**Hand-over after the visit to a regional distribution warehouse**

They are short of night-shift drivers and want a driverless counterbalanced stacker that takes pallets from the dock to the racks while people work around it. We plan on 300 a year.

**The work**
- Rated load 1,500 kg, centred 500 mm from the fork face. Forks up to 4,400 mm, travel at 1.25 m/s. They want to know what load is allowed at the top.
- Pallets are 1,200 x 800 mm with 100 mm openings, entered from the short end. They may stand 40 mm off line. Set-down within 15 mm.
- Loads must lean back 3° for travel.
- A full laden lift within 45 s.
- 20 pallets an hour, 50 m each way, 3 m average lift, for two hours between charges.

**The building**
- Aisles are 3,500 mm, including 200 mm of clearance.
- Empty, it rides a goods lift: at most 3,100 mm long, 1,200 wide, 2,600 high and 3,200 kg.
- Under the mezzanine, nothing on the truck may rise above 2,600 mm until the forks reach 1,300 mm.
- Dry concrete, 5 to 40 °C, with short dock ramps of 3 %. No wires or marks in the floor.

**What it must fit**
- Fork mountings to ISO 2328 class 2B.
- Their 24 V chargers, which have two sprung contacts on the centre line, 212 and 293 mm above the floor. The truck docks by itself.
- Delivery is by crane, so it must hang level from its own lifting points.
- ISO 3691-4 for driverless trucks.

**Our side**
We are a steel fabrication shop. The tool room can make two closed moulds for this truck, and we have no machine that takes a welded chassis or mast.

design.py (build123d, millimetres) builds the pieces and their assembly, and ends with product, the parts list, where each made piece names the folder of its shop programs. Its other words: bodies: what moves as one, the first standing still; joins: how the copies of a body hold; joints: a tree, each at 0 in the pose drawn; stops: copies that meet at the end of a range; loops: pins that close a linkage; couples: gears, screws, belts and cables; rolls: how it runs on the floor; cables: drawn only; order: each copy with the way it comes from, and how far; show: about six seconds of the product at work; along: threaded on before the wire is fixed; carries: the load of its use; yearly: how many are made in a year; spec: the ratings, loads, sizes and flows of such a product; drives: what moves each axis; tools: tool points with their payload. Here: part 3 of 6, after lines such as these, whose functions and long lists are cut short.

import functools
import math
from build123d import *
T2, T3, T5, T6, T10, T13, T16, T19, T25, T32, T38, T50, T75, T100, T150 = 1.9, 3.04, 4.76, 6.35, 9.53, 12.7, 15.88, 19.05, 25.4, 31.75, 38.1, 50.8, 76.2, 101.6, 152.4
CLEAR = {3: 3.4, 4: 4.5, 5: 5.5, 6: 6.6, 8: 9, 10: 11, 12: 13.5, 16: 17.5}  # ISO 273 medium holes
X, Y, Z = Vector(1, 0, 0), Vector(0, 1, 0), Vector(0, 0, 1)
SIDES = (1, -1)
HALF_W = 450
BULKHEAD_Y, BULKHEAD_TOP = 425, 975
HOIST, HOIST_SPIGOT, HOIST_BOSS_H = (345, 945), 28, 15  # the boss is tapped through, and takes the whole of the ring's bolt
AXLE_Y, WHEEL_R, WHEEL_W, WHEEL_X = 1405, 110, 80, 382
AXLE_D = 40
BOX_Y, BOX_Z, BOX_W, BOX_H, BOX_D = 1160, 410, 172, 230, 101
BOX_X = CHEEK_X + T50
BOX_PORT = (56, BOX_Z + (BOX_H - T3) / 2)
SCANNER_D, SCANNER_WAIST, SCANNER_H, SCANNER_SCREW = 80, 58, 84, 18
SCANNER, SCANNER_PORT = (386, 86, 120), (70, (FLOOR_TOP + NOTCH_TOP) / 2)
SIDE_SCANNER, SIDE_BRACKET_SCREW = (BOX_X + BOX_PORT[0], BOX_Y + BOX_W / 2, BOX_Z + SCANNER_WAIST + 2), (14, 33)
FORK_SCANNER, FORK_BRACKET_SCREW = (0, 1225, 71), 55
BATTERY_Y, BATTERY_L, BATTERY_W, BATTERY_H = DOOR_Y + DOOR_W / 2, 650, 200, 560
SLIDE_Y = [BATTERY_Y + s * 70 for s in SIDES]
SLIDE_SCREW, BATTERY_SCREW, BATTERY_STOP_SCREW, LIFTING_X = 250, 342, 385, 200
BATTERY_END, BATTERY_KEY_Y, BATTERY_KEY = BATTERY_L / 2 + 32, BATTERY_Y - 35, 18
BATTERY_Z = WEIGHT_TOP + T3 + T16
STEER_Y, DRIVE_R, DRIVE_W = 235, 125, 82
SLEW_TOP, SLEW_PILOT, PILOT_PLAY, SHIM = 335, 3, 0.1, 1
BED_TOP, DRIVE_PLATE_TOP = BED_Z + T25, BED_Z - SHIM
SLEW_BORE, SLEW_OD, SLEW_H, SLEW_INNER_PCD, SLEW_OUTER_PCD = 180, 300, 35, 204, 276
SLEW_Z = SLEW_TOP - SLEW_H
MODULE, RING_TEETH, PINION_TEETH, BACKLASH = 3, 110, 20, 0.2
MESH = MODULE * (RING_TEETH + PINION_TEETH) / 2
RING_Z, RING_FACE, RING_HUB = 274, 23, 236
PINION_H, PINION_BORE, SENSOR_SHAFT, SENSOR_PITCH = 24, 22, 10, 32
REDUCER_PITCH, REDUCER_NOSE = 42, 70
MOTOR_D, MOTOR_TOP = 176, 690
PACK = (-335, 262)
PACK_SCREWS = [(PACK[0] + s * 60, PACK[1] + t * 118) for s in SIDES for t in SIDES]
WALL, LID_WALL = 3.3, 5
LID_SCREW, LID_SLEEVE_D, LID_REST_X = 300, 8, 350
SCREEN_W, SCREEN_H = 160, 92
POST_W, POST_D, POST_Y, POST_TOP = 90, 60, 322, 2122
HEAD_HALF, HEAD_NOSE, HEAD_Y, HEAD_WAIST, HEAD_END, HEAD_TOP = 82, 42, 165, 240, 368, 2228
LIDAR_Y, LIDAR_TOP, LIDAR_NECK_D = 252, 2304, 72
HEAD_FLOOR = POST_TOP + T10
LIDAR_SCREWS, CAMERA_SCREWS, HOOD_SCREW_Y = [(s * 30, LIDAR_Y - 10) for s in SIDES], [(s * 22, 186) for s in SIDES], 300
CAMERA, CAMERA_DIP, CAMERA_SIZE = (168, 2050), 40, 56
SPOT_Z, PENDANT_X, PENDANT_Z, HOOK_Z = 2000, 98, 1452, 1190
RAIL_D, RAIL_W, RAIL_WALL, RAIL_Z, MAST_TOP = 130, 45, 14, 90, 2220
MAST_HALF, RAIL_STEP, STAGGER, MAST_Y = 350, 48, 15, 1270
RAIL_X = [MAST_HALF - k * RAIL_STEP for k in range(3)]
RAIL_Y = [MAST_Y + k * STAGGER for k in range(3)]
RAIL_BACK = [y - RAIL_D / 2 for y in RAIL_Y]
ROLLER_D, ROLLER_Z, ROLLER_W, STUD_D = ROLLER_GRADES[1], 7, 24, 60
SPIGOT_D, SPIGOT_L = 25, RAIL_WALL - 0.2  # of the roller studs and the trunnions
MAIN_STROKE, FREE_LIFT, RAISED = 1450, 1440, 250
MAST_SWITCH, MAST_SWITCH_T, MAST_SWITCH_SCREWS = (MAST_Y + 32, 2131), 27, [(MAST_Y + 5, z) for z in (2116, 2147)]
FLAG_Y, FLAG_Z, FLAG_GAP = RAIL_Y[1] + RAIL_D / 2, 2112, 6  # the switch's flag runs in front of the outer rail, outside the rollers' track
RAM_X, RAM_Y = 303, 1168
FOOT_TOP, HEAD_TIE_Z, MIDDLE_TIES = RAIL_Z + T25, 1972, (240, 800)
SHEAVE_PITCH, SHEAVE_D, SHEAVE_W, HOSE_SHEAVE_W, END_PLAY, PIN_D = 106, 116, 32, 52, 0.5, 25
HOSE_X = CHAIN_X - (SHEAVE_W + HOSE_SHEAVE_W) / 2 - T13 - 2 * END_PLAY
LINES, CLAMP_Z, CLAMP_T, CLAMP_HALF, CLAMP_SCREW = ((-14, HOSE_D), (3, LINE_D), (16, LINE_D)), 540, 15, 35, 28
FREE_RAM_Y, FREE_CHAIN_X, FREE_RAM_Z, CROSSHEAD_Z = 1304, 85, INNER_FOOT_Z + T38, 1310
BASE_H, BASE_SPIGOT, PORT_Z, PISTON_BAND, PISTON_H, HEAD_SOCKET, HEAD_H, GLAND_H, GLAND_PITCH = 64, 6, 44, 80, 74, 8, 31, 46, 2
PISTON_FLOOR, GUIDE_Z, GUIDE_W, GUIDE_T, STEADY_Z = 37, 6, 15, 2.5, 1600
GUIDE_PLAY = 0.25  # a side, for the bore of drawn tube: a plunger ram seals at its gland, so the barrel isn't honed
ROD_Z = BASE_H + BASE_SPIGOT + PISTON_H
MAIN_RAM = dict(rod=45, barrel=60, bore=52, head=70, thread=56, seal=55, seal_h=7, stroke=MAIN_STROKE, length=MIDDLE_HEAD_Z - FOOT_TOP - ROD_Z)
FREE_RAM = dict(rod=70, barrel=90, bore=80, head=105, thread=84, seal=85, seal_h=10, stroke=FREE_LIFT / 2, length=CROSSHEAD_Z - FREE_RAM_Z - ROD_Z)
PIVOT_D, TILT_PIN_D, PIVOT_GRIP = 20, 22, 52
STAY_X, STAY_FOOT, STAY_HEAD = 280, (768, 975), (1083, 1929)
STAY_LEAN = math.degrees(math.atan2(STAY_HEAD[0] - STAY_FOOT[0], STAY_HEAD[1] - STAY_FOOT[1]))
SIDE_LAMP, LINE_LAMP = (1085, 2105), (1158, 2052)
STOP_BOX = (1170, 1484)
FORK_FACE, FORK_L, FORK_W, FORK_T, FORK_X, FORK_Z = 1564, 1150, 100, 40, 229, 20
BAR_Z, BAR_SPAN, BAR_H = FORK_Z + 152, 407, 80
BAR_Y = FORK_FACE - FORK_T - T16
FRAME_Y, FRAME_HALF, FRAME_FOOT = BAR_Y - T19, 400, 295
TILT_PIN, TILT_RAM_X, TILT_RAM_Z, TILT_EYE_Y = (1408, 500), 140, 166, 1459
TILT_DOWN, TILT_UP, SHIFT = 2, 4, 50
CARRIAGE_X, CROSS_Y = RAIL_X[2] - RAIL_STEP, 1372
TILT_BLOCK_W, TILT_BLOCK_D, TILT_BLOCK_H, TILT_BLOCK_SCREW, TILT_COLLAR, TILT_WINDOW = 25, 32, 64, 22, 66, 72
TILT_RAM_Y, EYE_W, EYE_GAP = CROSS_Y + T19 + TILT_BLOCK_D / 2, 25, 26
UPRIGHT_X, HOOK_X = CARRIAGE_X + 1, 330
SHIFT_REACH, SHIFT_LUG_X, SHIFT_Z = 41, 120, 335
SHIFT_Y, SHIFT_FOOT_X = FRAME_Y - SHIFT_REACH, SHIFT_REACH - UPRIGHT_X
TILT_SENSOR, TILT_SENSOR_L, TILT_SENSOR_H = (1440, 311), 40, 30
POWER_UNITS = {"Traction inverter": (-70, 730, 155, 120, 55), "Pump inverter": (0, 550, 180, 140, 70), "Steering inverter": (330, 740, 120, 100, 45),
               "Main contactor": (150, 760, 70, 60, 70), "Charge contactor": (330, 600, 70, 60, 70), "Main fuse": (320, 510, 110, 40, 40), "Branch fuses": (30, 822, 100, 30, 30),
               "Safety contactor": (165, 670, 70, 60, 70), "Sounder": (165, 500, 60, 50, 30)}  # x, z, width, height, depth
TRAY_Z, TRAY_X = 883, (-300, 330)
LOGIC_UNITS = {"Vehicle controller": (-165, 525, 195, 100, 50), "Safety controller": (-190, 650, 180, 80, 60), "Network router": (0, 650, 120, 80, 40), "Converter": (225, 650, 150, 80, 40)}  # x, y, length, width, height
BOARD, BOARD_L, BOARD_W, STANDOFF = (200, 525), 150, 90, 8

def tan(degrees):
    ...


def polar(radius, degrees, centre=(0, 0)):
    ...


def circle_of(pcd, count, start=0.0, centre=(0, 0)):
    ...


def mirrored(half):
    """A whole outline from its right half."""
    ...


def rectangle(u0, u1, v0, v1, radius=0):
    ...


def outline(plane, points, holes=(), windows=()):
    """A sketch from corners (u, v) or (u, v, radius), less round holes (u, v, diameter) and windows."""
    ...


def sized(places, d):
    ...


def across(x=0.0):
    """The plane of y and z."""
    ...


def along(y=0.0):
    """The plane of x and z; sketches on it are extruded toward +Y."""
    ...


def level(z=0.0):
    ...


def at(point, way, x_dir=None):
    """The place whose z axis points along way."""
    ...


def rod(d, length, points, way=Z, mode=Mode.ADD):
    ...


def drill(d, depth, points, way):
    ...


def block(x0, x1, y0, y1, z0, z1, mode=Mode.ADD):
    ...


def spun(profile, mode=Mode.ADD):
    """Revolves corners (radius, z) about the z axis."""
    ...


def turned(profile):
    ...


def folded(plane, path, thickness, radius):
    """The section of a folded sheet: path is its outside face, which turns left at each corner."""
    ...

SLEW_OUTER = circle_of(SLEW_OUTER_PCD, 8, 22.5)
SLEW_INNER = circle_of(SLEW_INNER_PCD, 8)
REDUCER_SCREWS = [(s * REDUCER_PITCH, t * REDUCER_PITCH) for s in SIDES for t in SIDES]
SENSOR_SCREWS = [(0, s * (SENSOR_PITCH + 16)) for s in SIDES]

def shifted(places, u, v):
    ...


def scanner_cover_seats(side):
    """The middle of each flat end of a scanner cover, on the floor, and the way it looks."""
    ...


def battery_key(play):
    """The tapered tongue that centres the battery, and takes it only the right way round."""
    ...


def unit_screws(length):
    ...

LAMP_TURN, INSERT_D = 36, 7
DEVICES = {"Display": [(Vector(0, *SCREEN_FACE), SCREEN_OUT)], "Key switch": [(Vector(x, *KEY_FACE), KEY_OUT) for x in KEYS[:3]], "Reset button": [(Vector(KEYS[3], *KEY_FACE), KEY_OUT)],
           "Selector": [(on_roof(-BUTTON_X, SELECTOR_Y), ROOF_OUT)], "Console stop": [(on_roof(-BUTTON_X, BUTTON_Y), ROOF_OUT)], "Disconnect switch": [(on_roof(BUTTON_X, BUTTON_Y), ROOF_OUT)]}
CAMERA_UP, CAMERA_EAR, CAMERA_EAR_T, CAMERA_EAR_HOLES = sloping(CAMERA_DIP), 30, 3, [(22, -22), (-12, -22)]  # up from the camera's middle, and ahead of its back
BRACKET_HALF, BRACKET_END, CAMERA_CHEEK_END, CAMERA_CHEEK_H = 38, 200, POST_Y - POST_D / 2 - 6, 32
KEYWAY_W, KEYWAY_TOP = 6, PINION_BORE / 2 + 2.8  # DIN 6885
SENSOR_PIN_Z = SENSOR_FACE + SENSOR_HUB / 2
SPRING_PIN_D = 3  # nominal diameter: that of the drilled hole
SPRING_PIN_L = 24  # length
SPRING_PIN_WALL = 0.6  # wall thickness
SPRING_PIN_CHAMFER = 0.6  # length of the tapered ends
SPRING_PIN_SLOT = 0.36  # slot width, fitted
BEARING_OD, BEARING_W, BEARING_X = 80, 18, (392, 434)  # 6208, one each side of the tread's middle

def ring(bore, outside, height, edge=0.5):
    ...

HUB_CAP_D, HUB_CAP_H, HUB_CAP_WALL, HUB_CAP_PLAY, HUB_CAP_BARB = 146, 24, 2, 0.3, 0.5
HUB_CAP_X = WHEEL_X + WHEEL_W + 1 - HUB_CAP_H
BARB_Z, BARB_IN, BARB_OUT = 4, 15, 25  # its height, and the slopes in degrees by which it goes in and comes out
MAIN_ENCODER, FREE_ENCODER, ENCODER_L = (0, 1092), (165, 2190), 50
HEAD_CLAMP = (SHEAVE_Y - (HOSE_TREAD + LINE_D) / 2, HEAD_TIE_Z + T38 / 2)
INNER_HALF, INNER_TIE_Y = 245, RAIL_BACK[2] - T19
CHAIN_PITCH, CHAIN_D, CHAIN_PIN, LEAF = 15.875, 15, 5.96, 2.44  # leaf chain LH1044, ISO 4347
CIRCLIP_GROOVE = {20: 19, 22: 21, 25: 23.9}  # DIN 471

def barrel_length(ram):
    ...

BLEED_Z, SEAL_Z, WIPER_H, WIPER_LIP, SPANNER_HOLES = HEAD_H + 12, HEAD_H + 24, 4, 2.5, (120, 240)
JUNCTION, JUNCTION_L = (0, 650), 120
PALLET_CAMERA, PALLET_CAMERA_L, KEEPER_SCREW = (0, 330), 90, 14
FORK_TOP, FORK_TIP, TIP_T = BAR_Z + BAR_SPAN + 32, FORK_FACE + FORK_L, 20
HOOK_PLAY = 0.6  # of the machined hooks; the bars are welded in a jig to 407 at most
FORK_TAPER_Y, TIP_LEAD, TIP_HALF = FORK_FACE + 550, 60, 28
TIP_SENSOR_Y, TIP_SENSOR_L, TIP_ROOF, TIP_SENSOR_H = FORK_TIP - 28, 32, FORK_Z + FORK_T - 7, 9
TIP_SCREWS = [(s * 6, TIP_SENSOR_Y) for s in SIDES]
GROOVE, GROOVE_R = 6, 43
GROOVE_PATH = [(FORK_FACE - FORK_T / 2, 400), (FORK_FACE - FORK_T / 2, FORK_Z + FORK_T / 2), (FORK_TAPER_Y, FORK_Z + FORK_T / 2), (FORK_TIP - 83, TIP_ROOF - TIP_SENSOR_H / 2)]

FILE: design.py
def make_fork():
    """Forged with an upset heel. The tip sensor's lead is potted in a groove along the neutral axis, on whichever side faces the truck's middle."""
    back, blade, top, hook, half = FORK_FACE - FORK_T, FORK_Z + FORK_T, BAR_Z + BAR_SPAN, BAR_Y - 20, FORK_W / 2
    edge = [(back, FORK_Z, 45), (FORK_TAPER_Y, FORK_Z), (FORK_TIP, blade - TIP_T), (FORK_TIP, blade), (FORK_FACE, blade, 25), (FORK_FACE, FORK_TOP, 12), (hook, FORK_TOP, 10),
            (hook, top - 17), (BAR_Y - HOOK_PLAY, top - 17), (BAR_Y - HOOK_PLAY, top), (back, top), (back, BAR_Z - HOOK_PLAY), (BAR_Y - HOOK_PLAY, BAR_Z - HOOK_PLAY),
            (BAR_Y - HOOK_PLAY, BAR_Z + 16), (hook, BAR_Z + 16), (hook, BAR_Z - 28, 10), (back, BAR_Z - 40)]
    groove, turn = shifted(GROOVE_PATH, -GROOVE / 2, -GROOVE / 2), GROOVE_PATH[-1][0]
    with BuildPart() as part:
        extrude(outline(across(-half), edge), FORK_W, dir=X)
        extrude(outline(level(), mirrored([(half, FRAME_Y - 20), (half, FORK_TIP - TIP_LEAD, 60), (TIP_HALF, FORK_TIP, 14)])), 2 * FORK_TOP, dir=Z, mode=Mode.INTERSECT)
        drill(16, FORK_TOP - top, [(0, BAR_Y + T16 / 2, FORK_TOP)], -Z)
        for x in (-half, half - GROOVE):
            extrude(folded(across(x), groove, GROOVE, GROOVE_R - GROOVE / 2), GROOVE, dir=X, mode=Mode.SUBTRACT)
        block(-half, half, turn - 12, turn + 12, TIP_ROOF - TIP_SENSOR_H, TIP_ROOF, Mode.SUBTRACT)
        block(-12, 12, turn - 12, FORK_TIP, FORK_Z, TIP_ROOF, Mode.SUBTRACT)
        drill(3, blade - TIP_ROOF, [(x, y, TIP_ROOF) for x, y in TIP_SCREWS], Z)
    return part.part


def make_tip_sensor():
    """Sits in the pocket under a fork's tip, 12 behind its face."""
    with BuildPart() as part:
        extrude(outline(level(TIP_ROOF), rectangle(-11, 11, TIP_SENSOR_Y - TIP_SENSOR_L / 2, TIP_SENSOR_Y + TIP_SENSOR_L / 2, 2), sized(TIP_SCREWS, CLEAR[3])), TIP_SENSOR_H, dir=-Z)
    return part.part


ANCHOR_HEAD, ANCHOR_HALF, ANCHOR_STUD, ANCHOR_SET = 40, 12.5, 95, 35  # the lower anchors stand off by ANCHOR_SET, to take up the chains' stretch
ANCHOR_PIN_Z = ANCHOR_HEAD - 8
CHAIN_END = ANCHOR_PIN_Z + 2 * CHAIN_PITCH + CHAIN_D / 2


def make_chain_anchor():
    """Two slots take the chain's inner leaves; the flats take a spanner of 18."""
    with BuildPart() as part:
        spun([(0, -ANCHOR_STUD), (6.5, -ANCHOR_STUD), (8, 1.5 - ANCHOR_STUD), (8, 0), (0, 0)])
        extrude(outline(across(-ANCHOR_HALF), mirrored([(9, 0), (9, ANCHOR_HEAD, 7)]), [(0, ANCHOR_PIN_Z, 6)]), 2 * ANCHOR_HALF, dir=X)
        for s in SIDES:
            block(s * (LEAF - 0.15), s * (3 * LEAF + 0.15), -9, 9, ANCHOR_PIN_Z - CHAIN_D / 2 - 1, ANCHOR_HEAD, Mode.SUBTRACT)
    return part.part


def make_chain_end():
    """A chain's last two links; the rest of it is among the cables."""
    link = lambda k: rectangle(-CHAIN_D / 2, CHAIN_D / 2, ANCHOR_PIN_Z + k * CHAIN_PITCH - CHAIN_D / 2, ANCHOR_PIN_Z + (k + 1) * CHAIN_PITCH + CHAIN_D / 2, CHAIN_D / 2 - 0.5)
    with BuildPart() as part:
        for x in (LEAF, -3 * LEAF):
            extrude(outline(across(x), link(0), [(0, ANCHOR_PIN_Z, 6)]), 2 * LEAF, dir=X)
        extrude(outline(across(-4 * LEAF), link(1)), 8 * LEAF, dir=X)
        rod(CHAIN_PIN, 8 * LEAF + 3, [(-4 * LEAF - 1.5, 0, ANCHOR_PIN_Z + k * CHAIN_PITCH) for k in (1, 2)], X)
    return part.part


def make_anchor_pin():
    """With its split pin."""
    with BuildPart() as part:
        rod(9, 2, [(-ANCHOR_HALF, 0, ANCHOR_PIN_Z)], -X)
        rod(CHAIN_PIN, 2 * ANCHOR_HALF + 3.5, [(-ANCHOR_HALF, 0, ANCHOR_PIN_Z)], X)
        rod(1.6, 13, [(ANCHOR_HALF + 1, 0, ANCHOR_PIN_Z - 6.5)])
    return part.part


# ---------------------------------------------------------------- bought units: drive and steering, on their own axes

FLANGE_Z, NECK_TOP, CASE_X, SLEW_SEAT, SLEW_RACE = 256, 345, (-150, -50), 322, 122
HUB_FACE, DISC_T, WHEEL_STUDS = -25, 15, circle_of(90, 5, 90, (0, DRIVE_R))
BRAKE_Z, ENCODER_Z = MOTOR_TOP - 85, MOTOR_TOP - 30
MOTOR_STUDS = [polar(76, a) for a in (70, 90, 110)]
ON_AXLE = Location(Plane(origin=(0, 0, DRIVE_R), z_dir=X))


def race(radius, z, depth=4):
    """The ridge by which one part of a bought unit runs in the other."""
    return [(radius, z - depth), (radius + depth, z), (radius, z + depth)]


def make_slewing_inner_ring():
    with BuildPart() as part:
        spun([(SLEW_BORE / 2, SLEW_Z), (SLEW_RACE - 0.05, SLEW_Z), *race(SLEW_RACE - 0.05, SLEW_Z + SLEW_H / 2), (SLEW_RACE - 0.05, SLEW_TOP - 2), (SLEW_BORE / 2, SLEW_TOP - 2)])
        drill(CLEAR[10], SLEW_H, [(x, y, SLEW_Z) for x, y in SLEW_INNER], Z)
        drill(17.5, SLEW_H, [(x, y, SLEW_SEAT) for x, y in SLEW_INNER], Z)
    return part.part


def make_slewing_outer_ring():
    with BuildPart() as part:
        spun([(SLEW_OD / 2, SLEW_Z + 2), (SLEW_RACE, SLEW_Z + 2), *race(SLEW_RACE, SLEW_Z + SLEW_H / 2), (SLEW_RACE, SLEW_TOP), (SLEW_OD / 2 - 0.8, SLEW_TOP), (SLEW_OD / 2, SLEW_TOP - 0.8)])
        drill(10, SLEW_H, [(x, y, SLEW_Z) for x, y in SLEW_OUTER], Z)
    return part.part


def output_shaft(play):
    r = 25 + play
    return [(0, CASE_X[0] + 20 - play), (r, CASE_X[0] + 20 - play), *race(r, CASE_X[1] - 25), (r, CASE_X[1] + 4)]


def make_gearbox():
    back, front = CASE_X
    with BuildPart() as part:
        extrude(outline(across(back + 12), mirrored([(86, DRIVE_R - 86, 84), (86, FLANGE_Z)])), front - back - 12, dir=X)
        rod(156, 8, [(back + 4, 0, DRIVE_R)], X)
        rod(13, 4, [(back, y, z) for y, z in circle_of(132, 8, 22.5, (0, DRIVE_R))], X)
        for y in (-50, 0, 50):
            extrude(outline(along(y - 4), [(back + 12, 208), (back + 12, FLANGE_Z), (back, FLANGE_Z)]), 8, dir=Y)
        spun([(0, FLANGE_Z), (115, FLANGE_Z), (115, RING_Z), (SLEW_BORE / 2 - 0.1, RING_Z), (SLEW_BORE / 2 - 0.1, NECK_TOP - 1), (SLEW_BORE / 2 - 1, NECK_TOP), (0, NECK_TOP)])
        drill(10, RING_Z - FLANGE_Z, [(x, y, FLANGE_Z) for x, y in SLEW_INNER], Z)
        add(ON_AXLE * turned([*output_shaft(0.05), (0, front + 4)]), mode=Mode.SUBTRACT)
    return part.part


def make_output_hub():
    with BuildPart() as part:
        add(ON_AXLE * turned([*output_shaft(0), (60, CASE_X[1] + 4), (60, HUB_FACE), (25, HUB_FACE), (25, HUB_FACE + DISC_T + 2), (23, HUB_FACE + DISC_T + 4), (0, HUB_FACE + DISC_T + 4)]))
        rod(12, DISC_T + 16, [(HUB_FACE, y, z) for y, z in WHEEL_STUDS], X)
    return part.part


def make_drive_rim():
    r, w = DRIVE_R - 25, DRIVE_W / 2
    with BuildPart() as part:
        add(ON_AXLE * turned([(25.1, HUB_FACE), (r - 14, HUB_FACE), (r - 10, -w), (r, -w), (r, w), (r - 10, w), (r - 16, HUB_FACE + DISC_T, 6), (25.1, HUB_FACE + DISC_T)]))
        drill(CLEAR[12], DISC_T, [(HUB_FACE, y, z) for y, z in WHEEL_STUDS], X)
    return part.part


def tread(inside, outside, z0, z1):
    return turned([(inside, z0), (outside - 5, z0), (outside, z0 + 5), (outside, z1 - 5), (outside - 5, z1), (inside, z1)])


def make_drive_tread():
    return tread(DRIVE_R - 25, DRIVE_R, -DRIVE_W / 2, DRIVE_W / 2)


def make_traction_motor():
    r = MOTOR_D / 2
    with BuildPart() as part:
        spun([(0, NECK_TOP), (r, NECK_TOP), (r, NECK_TOP + 40), (r - 4, NECK_TOP + 40), (r - 4, BRAKE_Z - 40), (r, BRAKE_Z - 40), (r, BRAKE_Z, 4), (0, BRAKE_Z)])
        rod(14, 20, [(x, y, BRAKE_Z) for x, y in MOTOR_STUDS])
    return part.part


def make_brake():
    return turned([(0, BRAKE_Z), (62, BRAKE_Z), (62, BRAKE_Z + 8), (52, BRAKE_Z + 8), (52, BRAKE_Z + 18), (62, BRAKE_Z + 18), (62, ENCODER_Z, 2), (0, ENCODER_Z)])


def make_motor_encoder():
    return turned([(0, ENCODER_Z), (29, ENCODER_Z), (29, MOTOR_TOP, 3), (0, MOTOR_TOP)])


NOSE_Z, STEER_MOTOR_TOP, SENSOR_TOP, KEY_Z, KEY_L = 305, 600, 410, RING_Z + 2, 20
SENSOR_PINION_Z = RING_Z + 6

def make_steering_motor():
    r, top = REDUCER_NOSE / 2, BED_TOP + 12
    with BuildPart() as part:
        extrude(outline(level(BED_TOP), rectangle(-55, 55, -55, 55, 10), sized(REDUCER_SCREWS, CLEAR[8])), 12, dir=Z)
        spun([(14.05, NOSE_Z), (r - 1, NOSE_Z), (r, NOSE_Z + 1), (r, top), (46, top), (46, 460), (40, 460), (40, 475), (48, 475), (48, STEER_MOTOR_TOP, 6), (0, STEER_MOTOR_TOP),
              (0, 345.05), (14.05, 345.05), *race(14.05, 325)[::-1]])
        block(-22, 22, 40, 70, 520, 580)
    return part.part


def make_steering_shaft():
    r, shoulder = PINION_BORE / 2, RING_Z + PINION_H
    with BuildPart() as part:
        spun([(0, RING_Z + 0.5), (r - 0.5, RING_Z + 0.5), (r, RING_Z + 1), (r, shoulder), (14, shoulder), *race(14, 325), (14, 345), (0, 345)])
        block(r - 3.5, r, -KEYWAY_W / 2, KEYWAY_W / 2, KEY_Z, KEY_Z + KEY_L, Mode.SUBTRACT)
        drill(8, 20, [(0, 0, RING_Z)], Z)
    return part.part


def make_key():
    with BuildPart() as part:
        block(PINION_BORE / 2 - 3.5, PINION_BORE / 2 + 2.5, -KEYWAY_W / 2, KEYWAY_W / 2, KEY_Z, KEY_Z + KEY_L)
    return part.part


def make_pinion_washer():
    return ring(CLEAR[8], 28, 3, 0)


def make_angle_sensor():
    with BuildPart() as part:
        extrude(outline(level(BED_TOP), rectangle(-38, 38, -58, 58, 10), sized(SENSOR_SCREWS, CLEAR[6])), 6, dir=Z)
        spun([(5.03, 312), (29, 312), (29, SLEW_TOP + 4), (REDUCER_NOSE / 2, SLEW_TOP + 10), (REDUCER_NOSE / 2, BED_TOP), (29, BED_TOP), (29, SENSOR_TOP, 3), (0, SENSOR_TOP), (0, 340.05), (5.03, 340.05), *race(5.03, 325)[::-1]])
    return part.part


def make_sensor_shaft():
    r = SENSOR_SHAFT / 2
    with BuildPart() as part:
        spun([(0, SENSOR_PINION_Z), (r - 0.5, SENSOR_PINION_Z), (r, SENSOR_PINION_Z + 0.5), *race(r, 325), (r, 340), (0, 340)])
        drill(SPRING_PIN_D, SENSOR_SHAFT, [(r, 0, SENSOR_PINION_Z + SENSOR_PIN_Z)], -X)
    return part.part


def make_spring_pin_pin():
    with BuildPart() as pin:
        with Locations((0, 0, -SPRING_PIN_L / 2)):
            Cylinder(SPRING_PIN_D / 2, SPRING_PIN_L)
            chamfer(pin.edges().filter_by(GeomType.CIRCLE), SPRING_PIN_CHAMFER, 0.5 * SPRING_PIN_WALL)
            Cylinder(SPRING_PIN_D / 2 - SPRING_PIN_WALL, SPRING_PIN_L, mode=Mode.SUBTRACT)
        with Locations((0, -SPRING_PIN_D / 2, -SPRING_PIN_L / 2)):
            Box(SPRING_PIN_SLOT, SPRING_PIN_D, SPRING_PIN_L, mode=Mode.SUBTRACT)
    return pin.part


# ---------------------------------------------------------------- bought units: wheels, mast and hydraulics

HUB_R, BEARING_RACE = 92, 29


def make_load_hub():
    b, end, mouth = BEARING_OD / 2 - 0.02, WHEEL_X + WHEEL_W, HUB_CAP_D / 2 + HUB_CAP_PLAY
    inner, outer, boss = BEARING_X[0] + BEARING_W, BEARING_X[1], BEARING_X[1] + BEARING_W + 2
    groove, ramp = mouth + HUB_CAP_BARB + 0.1, HUB_CAP_X + BARB_Z
    with BuildPart() as part:
        spun([(b + 1, WHEEL_X), (HUB_R, WHEEL_X), (HUB_R, end), (mouth + 1, end), (mouth, end - 1), (mouth, ramp + (groove - mouth) / tan(BARB_OUT)), (groove, ramp), (groove, HUB_CAP_X),
              (b + 14, HUB_CAP_X), (b + 12, boss), (b + 1, boss), (b, boss - 1), (b, outer), (b - 4, outer), (b - 4, inner), (b, inner), (b, WHEEL_X + 1)])
        block(-5, 5, -mouth + 2, -mouth - 5, end - 9, end, Mode.SUBTRACT)  # lets a screwdriver under the cap
    return part.part


def make_load_tread():
    return tread(HUB_R, WHEEL_R, WHEEL_X, WHEEL_X + WHEEL_W)


def make_bearing_inner_ring():
    return turned([(AXLE_D / 2, 0), (BEARING_RACE, 0), *race(BEARING_RACE, BEARING_W / 2), (BEARING_RACE, BEARING_W), (AXLE_D / 2, BEARING_W)])


def make_bearing_outer_ring():
    r = BEARING_RACE + 0.03
    return turned([(BEARING_OD / 2, 0), (r, 0), *race(r, BEARING_W / 2), (r, BEARING_W), (BEARING_OD / 2, BEARING_W)])


def make_roller_stud():
    """The weld-on stud of a combination roller. The side roller in its end is set to the rail's web; it is drawn fast."""
    r, spigot, top, web = STUD_D / 2, SPIGOT_D / 2 - 0.02, ROLLER_Z + ROLLER_W, RAIL_STEP - RAIL_WALL - 0.1
    with BuildPart() as part:
        spun([(0, -SPIGOT_L), (spigot - 1, -SPIGOT_L), (spigot, 1 - SPIGOT_L), (spigot, 0), (r, 0), *race(r, ROLLER_Z + ROLLER_W / 2), (r, top), (0, top)])
        rod(24, 20, [(-10, 0, web - 12)], X)
    return part.part


def make_roller():
    r, bore, top = ROLLER_D / 2, STUD_D / 2 + 0.03, ROLLER_Z + ROLLER_W
    return turned([(bore, ROLLER_Z), (r, ROLLER_Z, 2), (r, top, 3), (bore, top), *race(bore, ROLLER_Z + ROLLER_W / 2)[::-1]])


BUSH_L = 25


def make_sheave_bush():
    return ring(PIN_D, PIN_D + 3, BUSH_L, 0.3)


def make_tilt_bush():
    return ring(TILT_PIN_D, TILT_PIN_D + 3, BUSH_L, 0.3)


def make_trunnion_bush():
    return ring(PIVOT_D, PIVOT_D + 3, BUSH_L, 0.3)


def circlip(d):
    r = CIRCLIP_GROOVE[d] / 2
    with BuildPart() as part:
        with BuildSketch():
            with Locations((-0.8, 0)):
                Circle(r + 3.3)
            with Locations((r + 1.8, 0)):
                RectangleRounded(5, 10, 1.8)
            Circle(r, mode=Mode.SUBTRACT)
            with Locations((r, 0)):
                Rectangle(12, 1.5, mode=Mode.SUBTRACT)
            with Locations(*[(r + 2.2, s * 2.9) for s in SIDES]):
                Circle(1, mode=Mode.SUBTRACT)
        extrude(amount=1.2)
    return part.part


def make_pivot_circlip():
    return circlip(PIVOT_D)


def make_tilt_circlip():
    return circlip(TILT_PIN_D)


def make_sheave_circlip():
    return circlip(PIN_D)


def rod_seal(ram):
    return ring(ram["rod"] - 0.16 * (ram["seal"] - ram["rod"]), ram["seal"], ram["seal_h"], 0.4)


def wiper(ram):
    r, top = ram["rod"] / 2, WIPER_H + WIPER_LIP + 1
    return turned([(r + 0.4, 0), (r + 4.1, 0), (r + 4.1, WIPER_H), (r + 1.9, WIPER_H), (r + 1, top), (r - 0.3, top), (r - 0.3, top - 2), (r + 0.4, WIPER_H)])


def guide_tape(ram):
    r = ram["bore"] / 2 - GUIDE_PLAY
    with BuildPart() as part:
        spun(rectangle(r - GUIDE_T, r, 0, GUIDE_W))
        block(0, r, -1, 1, 0, GUIDE_W, Mode.SUBTRACT)
    return part.part


def make_bleed_screw():
    """Seals in its taper thread, DIN 158."""
    return make_fastener("ISO4026", 8, 8)


def gland_ring(ram):
    with BuildPart() as part:
        Torus(ram["thread"] / 2, 1.5)
    return part.part


def make_burst_valve():
    """Seals in its taper thread, DIN 158, so the hexagon stands clear of the round base."""
    with BuildPart() as part:
        extrude(*hexagon(22, 10, 2))
        spun([(0, -12), (7.2, -12), (8, -11), (8, 12), (7, 12), (7, 24), (0, 24)])
        drill(7, 36, [(0, 0, -12)], Z)
    return part.part


ROD_END_L = 150


def make_rod_end():
    with BuildPart() as part:
        rod(50, 25, [(-12.5, 0, 0)], X)
        rod(20, ROD_END_L, [(0, 0, 0)])
        drill(PIVOT_D, 25, [(-12.5, 0, 0)], X)
    return part.part


def tilt_eye(degrees):
    """Where the tilt rods' eyes stand from the trunnions, along and up, at this angle of the forks."""
    eye = Vector(TILT_EYE_Y - TILT_PIN[0], TILT_RAM_Z - TILT_PIN[1]).rotate(Axis.Z, degrees)
    return eye + Vector(TILT_PIN[0] - TILT_RAM_Y, TILT_PIN[1] - TILT_RAM_Z)


def tilt_stroke(degrees):
    """How far the tilt rods move out at this angle of the forks."""
    return round(tilt_eye(degrees).length - tilt_eye(0).length, 2)


TILT_PISTON, TILT_COLLAR_T, TILT_CASE_L = (-66, -46), 24, 88


def make_tilt_cylinder():
    """Its trunnions lie on the x axis."""
    half = TILT_COLLAR / 2
    with BuildPart() as part:
        extrude(outline(level(), rectangle(-half, half, -half, half, 8)), TILT_COLLAR_T / 2, dir=Z, both=True)
        spun([(0, -TILT_CASE_L), (31, -TILT_CASE_L, 3), (31, 0), (0, 0)])
        for s in SIDES:
            add(at((s * half, 0, 0), s * X) * turned([(0, 0), (PIVOT_D / 2 - 0.02, 0), (PIVOT_D / 2 - 0.02, BUSH_L - 1), (PIVOT_D / 2 - 1, BUSH_L), (0, BUSH_L)]))
        drill(50, TILT_PISTON[1] - TILT_PISTON[0] + tilt_stroke(TILT_UP) - tilt_stroke(-TILT_DOWN), [(0, 0, TILT_PISTON[0] + tilt_stroke(-TILT_DOWN))], Z)
        drill(24.1, 40, [(0, 0, TILT_COLLAR_T / 2)], -Z)
    return part.part


def make_tilt_rod():
    eye = TILT_EYE_Y - TILT_RAM_Y
    with BuildPart() as part:
        spun([(0, TILT_PISTON[0]), (24.95, TILT_PISTON[0]), (24.95, TILT_PISTON[1]), (12, TILT_PISTON[1]), (12, eye), (0, eye)])
        rod(40, EYE_W, [(-EYE_W / 2, 0, eye)], X)
        drill(PIVOT_D + 3, EYE_W, [(-EYE_W / 2, 0, eye)], X)
    return part.part


SHIFT_PISTON, SHIFT_CASE, SHIFT_L = (88, 116), (27, 203), SHIFT_LUG_X - SHIFT_FOOT_X  # from the rear pin
STROKE_SENSOR = (60, 180, 42)  # where it begins and ends along the barrel, and how far it stands from the axis
SHIFT_EYE_D, SHIFT_EYE_W, SHIFT_BALL_D = 54, 18, 35


def shift_eye(z):
    """The ring round a ball; its pin lies along y."""
    rod(SHIFT_EYE_D, SHIFT_EYE_W, [(0, -SHIFT_EYE_W / 2, z)], Y)
    with Locations(at((0, 0, z), Y)):
        Sphere(SHIFT_BALL_D / 2 + 0.03, mode=Mode.SUBTRACT)


def make_shift_cylinder():
    near, far, (base, mouth) = SHIFT_PISTON[0] - SHIFT, SHIFT_PISTON[1] + SHIFT, SHIFT_CASE
    with BuildPart() as part:
        spun([(0, base), (30, base, 2), (30, mouth, 2), (12.55, mouth), (12.55, far), (25, far), (25, near), (0, near)])
        block(-STROKE_SENSOR[2], -27, -8, 8, *STROKE_SENSOR[:2])
        block(-18, 18, -SHIFT_EYE_W / 2, SHIFT_EYE_W / 2, 0, base)
        shift_eye(0)
    return part.part


def make_shift_rod():
    shoulder = SHIFT_L - SHIFT_EYE_D / 2 + 4
    with BuildPart() as part:
        spun([(0, SHIFT_PISTON[0]), (24.95, SHIFT_PISTON[0]), (24.95, SHIFT_PISTON[1]), (12.5, SHIFT_PISTON[1]), (12.5, shoulder - 3), (9, shoulder), (0, shoulder)])
        shift_eye(SHIFT_L)
    return part.part


def make_shift_ball():
    """Lets an eye lean by 4 degrees between its lugs; the wear and play of the fork frame ask for 1."""
    with BuildPart() as part:
        Sphere(SHIFT_BALL_D / 2)
        Box(SHIFT_BALL_D, SHIFT_BALL_D, EYE_W, mode=Mode.INTERSECT)
        drill(PIVOT_D, EYE_W, [(0, 0, -EYE_W / 2)], Z)
    return part.part


TANK_TOP, MANIFOLD_TOP, PUMP_TOP, PACK_FOOT = 300, 360, 570, 6
GAUGE_PORT, PRESSURE_SENSOR_H = (45, 78), 55  # in the lift line, behind the holding valve
PACK_PORTS, PACK_COILS, PUMP_STUDS = [(x, 80) for x in (-62, -40, -18, 4)], (-45, 0, 45), [polar(50, a, (0, -10)) for a in (20, 50, 80)]


def make_hydraulic_pack():
    with BuildPart() as part:
        extrude(outline(level(), rectangle(-80, 80, -130, 130, 8), sized(shifted(PACK_SCREWS, -PACK[0], -PACK[1]), CLEAR[8])), PACK_FOOT, dir=Z)
        extrude(outline(level(PACK_FOOT), rectangle(-90, 90, -108, 108, 25)), TANK_TOP - PACK_FOOT, dir=Z)
        block(-75, 75, -80, 95, TANK_TOP, MANIFOLD_TOP)
        add(Pos(0, -10) * turned([(0, MANIFOLD_TOP), (66, MANIFOLD_TOP), (66, PUMP_TOP, 8), (0, PUMP_TOP)]))
        rod(14, 18, [(x, y, PUMP_TOP) for x, y in PUMP_STUDS])
        rod(18, 22, [(x, y, MANIFOLD_TOP) for x, y in PACK_PORTS])
        rod(36, 58, [(75, y, (TANK_TOP + MANIFOLD_TOP) / 2) for y in PACK_COILS], X)
        drill(12, 15, [(*GAUGE_PORT, MANIFOLD_TOP)], -Z)
    return part.part


def make_pressure_sensor():
    with BuildPart() as part:
        extrude(*hexagon(22, 10))
        spun([(0, -12), (5.2, -12), (6, -11), (6, 0), (10, 0), (10, PRESSURE_SENSOR_H, 2), (0, PRESSURE_SENSOR_H)])
    return part.part


# ---------------------------------------------------------------- bought units: electrics

BATTERY_FOOT, BATTERY_PLUG, CASE_FOOT, STUD_H = 6, (200, BATTERY_Y), 4, 12


def make_battery():
    half, feet = BATTERY_L / 2, [(s * BATTERY_SCREW, y) for s in SIDES for y in SLIDE_Y]
    front, back, top = BATTERY_Y - BATTERY_W / 2, BATTERY_Y + BATTERY_W / 2, BATTERY_Z + BATTERY_H
    with BuildPart() as part:
        extrude(outline(level(BATTERY_Z), rectangle(-BATTERY_END, BATTERY_END, front, back, 6), sized(feet, 10), [battery_key(0.3)]), BATTERY_FOOT, dir=Z)
        extrude(outline(level(BATTERY_Z), rectangle(-half, half, front, back, 6)), BATTERY_H, dir=Z)
        for s in SIDES:  # grips
            block(s * half, s * (half - 25), BATTERY_Y - 55, BATTERY_Y + 55, top - 110, top - 70, Mode.SUBTRACT)
        block(BATTERY_PLUG[0] - 45, BATTERY_PLUG[0] + 45, BATTERY_Y - 35, BATTERY_Y + 35, top, top + 26)
    return part.part


# Each unit's terminal studs and keyed plugs, in a row on its lid
TERMINALS = {"Traction inverter": (5, 2), "Pump inverter": (5, 2), "Steering inverter": (2, 3), "Main contactor": (2, 1), "Safety contactor": (2, 1), "Charge contactor": (2, 1), "Main fuse": (2, 0),
             "Branch fuses": (4, 0), "Sounder": (0, 1), "Vehicle controller": (0, 6), "Safety controller": (0, 7), "Network router": (0, 4), "Converter": (0, 2)}


def spaced(length, count):
    return [(k + 0.5) * length / count - length / 2 for k in range(count)]


def cased(length, width, height, studs=0, plugs=1):
    """A unit in its case, on a flange with two screw holes."""
    row = width / 4 if studs and plugs else 0
    with BuildPart() as part:
        extrude(outline(level(), rectangle(-length / 2 - 16, length / 2 + 16, -width / 2, width / 2, 4), sized(unit_screws(length), CLEAR[5])), CASE_FOOT, dir=Z)
        extrude(outline(level(), rectangle(-length / 2, length / 2, -width / 2, width / 2, 5)), height - STUD_H, dir=Z)
        for x in spaced(length, studs):
            rod(14, STUD_H, [(x, row, height - STUD_H)])
        for x in spaced(length, plugs):
            block(x - 11, x + 11, -row - 7, -row + 7, height - STUD_H, height)
    return part.part


def electric_unit(name):
    return cased(*{**POWER_UNITS, **LOGIC_UNITS}[name][2:], *TERMINALS[name])


ENCODER_H, JUNCTION_H, PALLET_CAMERA_H = 58, 55, 45


def make_wire_encoder():
    return cased(ENCODER_L, 56, ENCODER_H)


MOMENT_PORT = (15, -40, 22)  # on top of the carriage valve, in the line to the tilt cylinders' barrels, behind its holding valve


def make_carriage_valve():
    with BuildPart() as part:
        add(cased(JUNCTION_L, 80, JUNCTION_H, 0, 4))
        drill(12, 15, [MOMENT_PORT], Y)
    return part.part


def make_pallet_camera():
    return cased(PALLET_CAMERA_L, 44, PALLET_CAMERA_H, 2, 0)


def make_tilt_sensor():
    return cased(TILT_SENSOR_L, 30, TILT_SENSOR_H)


def make_mast_switch():
    """Its nose looks along the outside of the outer rail at the flag."""
    y, z = MAST_SWITCH
    with BuildPart() as part:
        extrude(outline(across(MAST_HALF), rectangle(y - 40, y + 18, z - 35, z + 33, 4), sized(MAST_SWITCH_SCREWS, CLEAR[6])), MAST_SWITCH_T, dir=X)
        rod(18, FLAG_Y - FLAG_GAP - y, [(MAST_HALF + MAST_SWITCH_T / 2, y, FLAG_Z)], Y)
    return part.part


def make_scanner_base():
    with BuildPart() as part:
        spun([(0, 0), (SCANNER_D / 2, 0, 3), (SCANNER_D / 2, SCANNER_WAIST, 2), (0, SCANNER_WAIST)])
        drill(5, 12, [(s * SCANNER_SCREW, 0, 0) for s in SIDES], Z)
    return part.part


def make_scanner_head():
    return turned([(0, SCANNER_WAIST), (34, SCANNER_WAIST), (28, SCANNER_H - 4), (30, SCANNER_H - 4), (30, SCANNER_H, 2), (0, SCANNER_H)])


LIDAR_NECK, LIDAR_CAP = HEAD_TOP + 10, LIDAR_TOP - 10


def make_lidar():
    with BuildPart() as part:
        extrude(outline(level(HEAD_FLOOR), rectangle(-53, 53, -53, 53, 14)), 80, dir=Z)
        rod(LIDAR_NECK_D, LIDAR_NECK - HEAD_FLOOR, [(0, 0, HEAD_FLOOR)])
        drill(5, 14, [(x, y - LIDAR_Y, HEAD_FLOOR) for x, y in LIDAR_SCREWS], Z)
    return part.part


def make_lidar_window():
    return turned([(0, LIDAR_NECK), (28, LIDAR_NECK), (28, LIDAR_CAP), (35, LIDAR_CAP), (35, LIDAR_TOP, 3), (0, LIDAR_TOP)])


def make_camera():
    """Its back lies on z = 0, and its two ears on the bracket's cheeks."""
    with BuildPart() as part:
        extrude(outline(level(), rectangle(-55, 55, -CAMERA_SIZE / 2, CAMERA_SIZE / 2, 5)), CAMERA_SIZE, dir=Z)
        extrude(outline(level(CAMERA_SIZE), rectangle(-48, 48, -20, 20, 5)), 1.5, dir=-Z, mode=Mode.SUBTRACT)
        ear = [(CAMERA_SIZE / 2, 0), (-CAMERA_SIZE / 2 + 8, 0), (-CAMERA_SIZE / 2 + 8, -CAMERA_EAR, 6), (CAMERA_SIZE / 2, -CAMERA_EAR, 6)]
        for s in SIDES:
            extrude(outline(across(s * (BRACKET_HALF + T3)), ear, sized(CAMERA_EAR_HOLES, CLEAR[4])), CAMERA_EAR_T, dir=s * X)
    return part.part


def lamp_body(stud, stud_l, neck, d, length):
    r = d / 2
    return turned([(0, -stud_l), (stud / 2, -stud_l), (stud / 2, 0), (14, 0), (14, neck), (r - 6, neck), (r, neck + 6), (r, length), (0, length)])


def lamp_lens(d, z):
    return turned([(0, z), (d / 2, z), (d / 2 - 4, z + 5, 4), (0, z + 5)])


SPOT_D, SPOT_L, SPOT_PIVOT, SIDE_LAMP_L = 62, 61, 32, 22


def make_spot_lamp():
    """With its stirrup and the two screws that it is aimed on."""
    side = SPOT_D / 2 + 1.5
    with BuildPart() as part:
        add(lamp_body(6, 8, 9, SPOT_D, SPOT_L))
        extrude(folded(along(-9), [(-side, SPOT_PIVOT + 10), (-side, 4), (side, 4), (side, SPOT_PIVOT + 10)], 2, 3), 18, dir=Y)
        for s in SIDES:
            rod(14, 6, [(s * (side - 2), 0, SPOT_PIVOT)], s * X)
    return part.part


def make_spot_lens():
    return lamp_lens(56, SPOT_L)


def make_side_lamp():
    return lamp_body(12, 12, 2, 55, SIDE_LAMP_L)


def make_side_lens():
    return lamp_lens(52, SIDE_LAMP_L)


PROJECTOR_HEAD, PROJECTOR_H = Pos(0, 0, 52) * Rot(-25, 0, 0), 46


def make_line_projector():
    """Stands out along z and throws its line toward -y."""
    with BuildPart() as part:
        spun([(0, -9), (3, -9), (3, 0), (15, 0), (15, 34), (0, 34)])
        with Locations(PROJECTOR_HEAD):
            Box(58, PROJECTOR_H, 44)
        fillet([e for e in part.edges().filter_by(GeomType.LINE) if e.center().Z > 18 and e.length > 43], 6)
    return part.part


def make_line_lens():
    with BuildPart() as part:
        with BuildSketch(Plane(PROJECTOR_HEAD * at((0, -PROJECTOR_H / 2, 0), -Y))):
            RectangleRounded(44, 30, 6)
        extrude(amount=2)
    return part.part


def make_led():
    """Barbs on its barrel hold it in the cover; it is drawn smooth."""
    return turned([(0, -16), (6, -16), (6, -WALL - 0.5), (4.04, -WALL - 0.5), (4.04, -1), (3.6, -0.6), (0, -0.6)])


def make_cover_insert():
    """Its flange bears on the inside of the cover, at z = 0."""
    r = INSERT_D / 2 + 0.04
    return turned([(2.5, -3), (r - 0.4, -3), (r, -2.6), (r, 0), (8, 0), (8, 1.5), (4, 1.5), (4, 6), (2.5, 6)])


def grommet(hole, bore, wall):
    r = hole / 2
    return turned([(bore / 2, 1.5), (r + 2, 1.5), (r + 2, 0), (r, 0), (r, -wall), (r + 1, -wall), (r, -wall - 1.5), (bore / 2, -wall - 1.5)])


STOP_BOX_H = 50


def make_stop_box():
    with BuildPart() as part:
        extrude(outline(level(), rectangle(-34, 34, -34, 34, 7), sized(circle_of(50 * math.sqrt(2), 4, 45), CLEAR[4])), STOP_BOX_H, dir=Z)
    return part.part


def mushroom(d, z):
    return turned([(0, z), (11, z), (11, z + 16), (d / 2, z + 18), (d / 2, z + 32, 8), (0, z + 32)])


def panel_device(profile):
    """A 22 mm device, IEC 60947-5-1; the panel's face is z = 0."""
    spun([(0, -DEVICE_BARREL), (11, -DEVICE_BARREL), (11, 0), *profile])


DEVICE_BARREL, DISPLAY_T, BLOCK_DEPTH = 14, 5, 46


def make_key_switch():
    with BuildPart() as part:
        panel_device([(14.5, 0), (14.5, 9, 2), (10, 9), (10, 15), (0, 15)])
        extrude(outline(across(-1), mirrored([(4, 15), (4, 20), (11, 24, 3), (11, 42, 7)]), [(0, 36, 4)]), 2, dir=X)
    return part.part


def make_reset_button():
    with BuildPart() as part:
        panel_device([(14.5, 0), (14.5, 11, 2), (11, 11), (11, 14, 1.5), (0, 14)])
    return part.part


def make_selector():
    with BuildPart() as part:
        panel_device([(14.5, 0), (14.5, 11, 2), (0, 11)])
        extrude(outline(level(11), rectangle(-4, 4, -13, 13, 3)), 15, dir=Z)
    return part.part


def make_console_stop():
    with BuildPart() as part:
        panel_device([(26, 0), (26, 8, 2), (0, 8)])
    return part.part


def make_disconnect_switch():
    with BuildPart() as part:
        panel_device([(18, 0), (18, 5), (10, 5), (10, 22), (27, 26), (27, 44, 10), (0, 44)])
    return part.part


def make_display():
    with BuildPart() as part:
        panel_device([(0, 0)])
        extrude(outline(level(), rectangle(-SCREEN_W / 2, SCREEN_W / 2, -SCREEN_H / 2, SCREEN_H / 2, 5)), DISPLAY_T, dir=Z)
    return part.part


def make_screen():
    with BuildPart() as part:
        extrude(outline(level(DISPLAY_T), rectangle(-SCREEN_W / 2 + 12, SCREEN_W / 2 - 12, -SCREEN_H / 2 + 6, SCREEN_H / 2 - 6, 1)), 1, dir=Z)
    return part.part


def switch_block(width, depth):
    """Screws onto a device's barrel behind the panel."""
    with BuildPart() as part:
        rod(30, 12, [(0, 0, -WALL)], -Z)
        block(-width / 2, width / 2, -width / 2, width / 2, -WALL - 12, -depth)
        drill(22, DEVICE_BARREL + 1, [(0, 0, 0)], -Z)
    return part.part


def make_display_module():
    return switch_block(36, BLOCK_DEPTH)


def make_contact_block():
    return switch_block(32, BLOCK_DEPTH)


def make_disconnect_block():
    return switch_block(46, BLOCK_DEPTH + 24)


def make_pendant_socket():
    return turned([(0, -14), (6, -14), (6, 0), (9, 0), (9, 24, 2), (0, 24)])


def make_socket_nut():
    with BuildPart() as part:
        extrude(*hexagon(17, 4))
        drill(12, 4, [(0, 0, 0)], Z)
    return part.part


PENDANT_H, PENDANT_GRIP = 104, 190


def make_pendant():
    with BuildPart() as part:
        extrude(outline(level(), rectangle(-42, 42, -40, 40, 12)), PENDANT_H, dir=Z)
        fillet(part.faces().sort_by(Axis.Z)[-1].edges(), 6)
        spun([(0, -PENDANT_GRIP), (8, -PENDANT_GRIP), (12, -PENDANT_GRIP + 25), (21, -PENDANT_GRIP + 25, 5), (21, 0), (0, 0)])
        rod(15, 3, [(x, -40, z) for x in (-18, 0, 18) for z in (26, 50, 74)], -Y)
    return part.part


def make_pendant_stop():
    return turned([(0, PENDANT_H), (24, PENDANT_H), (22, PENDANT_H + 24, 5), (0, PENDANT_H + 24)])


def make_aerial():
    with BuildPart() as part:
        spun([(0, -11), (4, -11), (4, 0), (8, 0), (8, 24, 3), (0, 24)])
        rod(12, 128, [(0, 0, 14)], Vector(*polar(1, 110), 0))
    return part.part


SWIVEL_HOIST_RING_D = 16  # bolt thread
SWIVEL_HOIST_RING_L = 24  # bolt below the seat
SWIVEL_HOIST_RING_FOOT = 39  # foot diameter
SWIVEL_HOIST_RING_BODY = 22  # collar height
SWIVEL_HOIST_RING_BAR = 15  # bail bar
SWIVEL_HOIST_RING_EYE = 43  # clear width in the bail
SWIVEL_HOIST_RING_H = 100  # height above the seat


def make_swivel_hoist_ring_bolt():
    low = (Align.CENTER, Align.CENTER, Align.MIN)
    with BuildPart() as bolt:
        with Locations((0, 0, -SWIVEL_HOIST_RING_L)):
            Cylinder(SWIVEL_HOIST_RING_D / 2, SWIVEL_HOIST_RING_L, align=low)
        Cylinder(SWIVEL_HOIST_RING_FOOT / 2, 3, align=low)  # the bush's foot
        Cylinder(0.62 * SWIVEL_HOIST_RING_D, SWIVEL_HOIST_RING_BODY + 3.2, align=low)
        with BuildSketch(Plane.XY.offset(SWIVEL_HOIST_RING_BODY + 3.2)):
            RegularPolygon(0.75 * SWIVEL_HOIST_RING_D, 6, major_radius=False)
        extrude(amount=0.6 * SWIVEL_HOIST_RING_D)
    return bolt.part


def make_swivel_hoist_ring_collar():
    with BuildPart() as collar:
        with Locations((0, 0, 3.1 + SWIVEL_HOIST_RING_BODY / 2)):
            Cylinder(SWIVEL_HOIST_RING_FOOT / 2, SWIVEL_HOIST_RING_BODY)
            Box(SWIVEL_HOIST_RING_EYE - 1, 0.6 * SWIVEL_HOIST_RING_FOOT, SWIVEL_HOIST_RING_BODY)
            Cylinder(0.62 * SWIVEL_HOIST_RING_D + 0.15, SWIVEL_HOIST_RING_BODY, mode=Mode.SUBTRACT)
        with Locations(*[Location((s * SWIVEL_HOIST_RING_EYE / 2, 0, 3 + SWIVEL_HOIST_RING_BODY / 2), (0, 90, 0)) for s in (-1, 1)]):
            Cylinder(0.3 * SWIVEL_HOIST_RING_BAR + 0.15, SWIVEL_HOIST_RING_EYE - 1.24 * SWIVEL_HOIST_RING_D - 4, mode=Mode.SUBTRACT)
    return collar.part


def make_swivel_hoist_ring_bail():
    mid, pin = (SWIVEL_HOIST_RING_EYE + SWIVEL_HOIST_RING_BAR) / 2, 3 + SWIVEL_HOIST_RING_BODY / 2
    top = SWIVEL_HOIST_RING_H - mid - SWIVEL_HOIST_RING_BAR / 2
    with BuildPart() as bail:
        with Locations(Location((0, 0, top), (90, 0, 0))):
            Torus(mid, SWIVEL_HOIST_RING_BAR / 2)
        with Locations((0, 0, top)):
            Box(4 * mid, 2 * SWIVEL_HOIST_RING_BAR, 2 * mid, align=(Align.CENTER, Align.CENTER, Align.MAX), mode=Mode.SUBTRACT)
        with Locations((mid, 0, pin), (-mid, 0, pin)):
            Cylinder(SWIVEL_HOIST_RING_BAR / 2, top - pin, align=(Align.CENTER, Align.CENTER, Align.MIN))
            Sphere(SWIVEL_HOIST_RING_BAR / 2 + 0.4)
        with Locations(*[Location((s * SWIVEL_HOIST_RING_EYE / 2, 0, pin), (0, 90, 0)) for s in (-1, 1)]):
            Cylinder(0.3 * SWIVEL_HOIST_RING_BAR, SWIVEL_HOIST_RING_EYE - 1.24 * SWIVEL_HOIST_RING_D - 5)  # pins
    return bail.part


def make_lid_sleeve():
    """Takes the screw's preload past the plastic."""
    return ring(6.3, LID_SLEEVE_D, LID_WALL, 0)


def make_standoff():
    return ring(3.2, 6, STANDOFF, 0)


# ---------------------------------------------------------------- screws and nuts

CAP_HEAD = {3: 5.5, 4: 7, 5: 8.5, 6: 10, 8: 13, 10: 16, 12: 18, 16: 24}
BUTTON_HEAD = {4: (7.6, 2.2), 5: (9.5, 2.75), 6: (10.5, 3.3), 8: (14, 4.4)}
HEXAGON = {5: (8, 3.5, 4.7, 2.7), 6: (10, 4, 5.2, 3.2), 8: (13, 5.3, 6.8, 4), 12: (18, 7.5, 10.8, 6), 16: (24, 10, 14.8, 8), 20: (30, 12.5, 18, 10)}  # across flats; height of head, nut and thin nut


def hexagon(flats, height, z=0.0):
    with BuildSketch(level(z)) as sketch:
        RegularPolygon(flats / 2, 6, major_radius=False)
    return sketch.sketch, height


@functools.cache
def make_fastener(standard, d, length):
    r, tip = d / 2, min(0.6, 0.12 * d)
    shank = [(0, -length), (r - tip, -length), (r, tip - length)]
    with BuildPart() as part:
        if standard in ("ISO4032", "ISO4035"):
            height = HEXAGON[d][2 if standard == "ISO4032" else 3]
            extrude(*hexagon(HEXAGON[d][0], height))
            drill(d, height, [(0, 0, 0)], Z)
        elif standard == "ISO4017":
            spun([*shank, (r, 0), (0, 0)])
            extrude(*hexagon(*HEXAGON[d][:2]))
        else:
            if standard == "ISO4762":
                head, top = [(r, 0), (CAP_HEAD[d] / 2, 0), (CAP_HEAD[d] / 2, 0.9 * d), (CAP_HEAD[d] / 2 - 0.09 * d, d)], d
            elif standard == "ISO10642":
                head, top = [(r, -0.62 * d), (1.12 * d, 0)], 0
            elif standard == "ISO4026":
                head, top = [(r, 0)], 0
            else:
                across_head, top = BUTTON_HEAD[d]
                head = [(r, 0), (across_head / 2, 0), (across_head / 2, 0.2 * top), (0.3 * across_head, top, 0.25 * across_head)]
            spun([*shank, *head, (0, top)])
            key = {"ISO4762": 0.8, "ISO4026": 0.5}.get(standard, 0.62) * d
            extrude(*hexagon(key, -0.45 * d, top), mode=Mode.SUBTRACT)
    return part.part


# ---------------------------------------------------------------- where the pieces stand; of a pair, the right one comes first

def placed(piece, places, first=Location()):
    return [first * place * piece for place in places]


def pair(x, thickness=0.0, y=0.0, z=0.0):
    return [Pos(x, y, z), Pos(-x - thickness, y, z)]


def flipped(z, thickness):
    """A flat piece on the right, and the same turned over on the left."""
    return [Pos(0, 0, z), Pos(0, 0, z + thickness) * Rot(0, 180, 0)]


def sideways(x, y, z, way=1):
    """One place a side, with z pointing out of the truck (or, with way -1, into it) and y up."""
    return [at((s * x, y, z), way * s * X, way * s * Y) for s in SIDES]


def astride(x, thickness, gap):
    """Two lugs a side, with a gap between them."""
    return [Pos(s * x + u, 0, 0) for s in SIDES for u in (gap / 2, -gap / 2 - thickness)]


def raised(places, z):
    return [place * Pos(0, 0, z) for place in places]


def on(places, spots, z=0.0):
    return [place * Pos(u, v, z) for place in places for u, v in spots]


def upward(spots, z):
    return [Pos(x, y, z) for x, y in spots]


def downward(spots, z):
    return [at((x, y, z), -Z) for x, y in spots]


def facing(way, spots, y):
    return [at((x, y, z), way) for x, z in spots]


def flanking(spots, x):
    return [at((s * x, y, z), s * X) for s in SIDES for y, z in spots]


LIFTED, HALF_LIFTED, STEER = Pos(0, 0, RAISED), Pos(0, 0, RAISED / 2), Pos(0, STEER_Y, 0)
REDUCER = Pos(MESH, STEER_Y, 0) * Rot(0, 0, 180 / PINION_TEETH)
SENSOR = Pos(-MESH, STEER_Y, 0) * Rot(0, 0, 180 / PINION_TEETH)
AXLES = sideways(0, AXLE_Y, WHEEL_R)
BEARINGS = [axle * Pos(0, 0, x) for axle in AXLES for x in BEARING_X]
BOX_LIDS = [Pos(s * BOX_X, BOX_Y + BOX_W / 2, 0) * Rot(0, 0, 90 - 90 * s) for s in SIDES]
BOXES = [BOX_LIDS[0], Pos(-BOX_X, BOX_Y + BOX_W / 2, 2 * BOX_PORT[1]) * Rot(0, 180, 0)]
CORNER_SCANNERS = [at((s * SCANNER[0], *SCANNER[1:]), -Z, Y - s * X) for s in SIDES]
SIDE_SCANNERS = [at((s * SIDE_SCANNER[0], *SIDE_SCANNER[1:]), -Z, -s * X) for s in SIDES]
SCANNER_COVER_SEATS = [seat for s in SIDES for seat in scanner_cover_seats(s)]
SCANNERS = [*CORNER_SCANNERS, *SIDE_SCANNERS, Pos(*FORK_SCANNER)]
UNITS = {**{name: at((x, BULKHEAD_Y - T10, z), -Y) for name, (x, z, *_) in POWER_UNITS.items()}, **{name: Pos(x, y, TRAY_Z) for name, (x, y, *_) in LOGIC_UNITS.items()}}

PANEL = {name: [at(*spot) for spot in spots] for name, spots in DEVICES.items()}
ENCODERS = [Pos(*MAIN_ENCODER, HEAD_TIE_Z + T38), at((FREE_ENCODER[0], RAIL_BACK[2], FREE_ENCODER[1]), Y)]
VALVE_PLACE, PALLET_CAMERA_PLACE = LIFTED * at((JUNCTION[0], CROSS_Y + T19, JUNCTION[1]), Y), LIFTED * at((PALLET_CAMERA[0], BAR_Y, PALLET_CAMERA[1]), Y)
TILT_SENSOR_PLACE, PRESSURE_SENSOR_PLACE = LIFTED * at((UPRIGHT_X + T25, *TILT_SENSOR), X, Z), Pos(*PACK, DRIVE_PLATE_TOP) * Pos(*GAUGE_PORT, MANIFOLD_TOP)
MOMENT_SENSOR_PLACE = VALVE_PLACE * at(MOMENT_PORT, -Y)
HOIST_RINGS = [at((s * (HALF_W + HOIST_BOSS_H), *HOIST), s * X, (0, *polar(1, 155))) * Rot(0, 0, 90) for s in SIDES]
BAIL_PIN = Pos(0, 0, 3 + SWIVEL_HOIST_RING_BODY / 2)
HOIST_BAILS = [place * BAIL_PIN * Rot(90, 0, 0) * BAIL_PIN.inverse() for place in HOIST_RINGS]  # folded against the body
SIDE_LAMPS, LINE_LAMPS, STOP_BOXES = sideways(MAST_HALF + T3, *SIDE_LAMP), sideways(MAST_HALF + T3, *LINE_LAMP), sideways(MAST_HALF, *STOP_BOX)
RAILS = {s: [Pos(s * x, y, RAIL_Z) * Rot(0, 0, 90 * s) for x, y in zip(RAIL_X, RAIL_Y)] for s in SIDES}
# The middle of each line clamp: in the mast's head, behind the hose tie and in front of it
CLAMPS = [HEAD_CLAMP, (INNER_TIE_Y - CLAMP_T, CLAMP_Z), (RAIL_BACK[2] + CLAMP_T, CLAMP_Z)]
CLAMP_HALVES = [Pos(s * HOSE_X, y, z) * Rot(0, 90 - 90 * s, 0) * Rot(turn, 0, 0) for y, z in CLAMPS for turn in (180, 0) for s in SIDES]
SPOT_PLACE, PENDANT_PLACE = at((0, POST_Y - POST_D / 2 - T10, SPOT_Z), -Y), Pos(PENDANT_X, POST_Y, PENDANT_Z)
MAIN_RAMS, FREE_RAMS = [Pos(s * RAM_X, RAM_Y, FOOT_TOP) * Rot(0, 0, 90 + 90 * s) for s in SIDES], [Pos(0, FREE_RAM_Y, FREE_RAM_Z)]
MAIN_HEADS, FREE_HEADS = raised(MAIN_RAMS, BASE_H + barrel_length(MAIN_RAM)), raised(FREE_RAMS, BASE_H + barrel_length(FREE_RAM))
BLEEDERS = [p * at((ram["head"] / 2 - 0.5, 0, BLEED_Z), X) for ram, heads in ((MAIN_RAM, MAIN_HEADS), (FREE_RAM, FREE_HEADS)) for p in heads]
PISTONS = raised(MAIN_RAMS, ROD_Z - PISTON_H) + raised(FREE_RAMS, ROD_Z - PISTON_H + RAISED / 2)
STAYS = [Pos(s * STAY_X, *STAY_FOOT) * Rot(-STAY_LEAN, 0, 0) for s in SIDES]
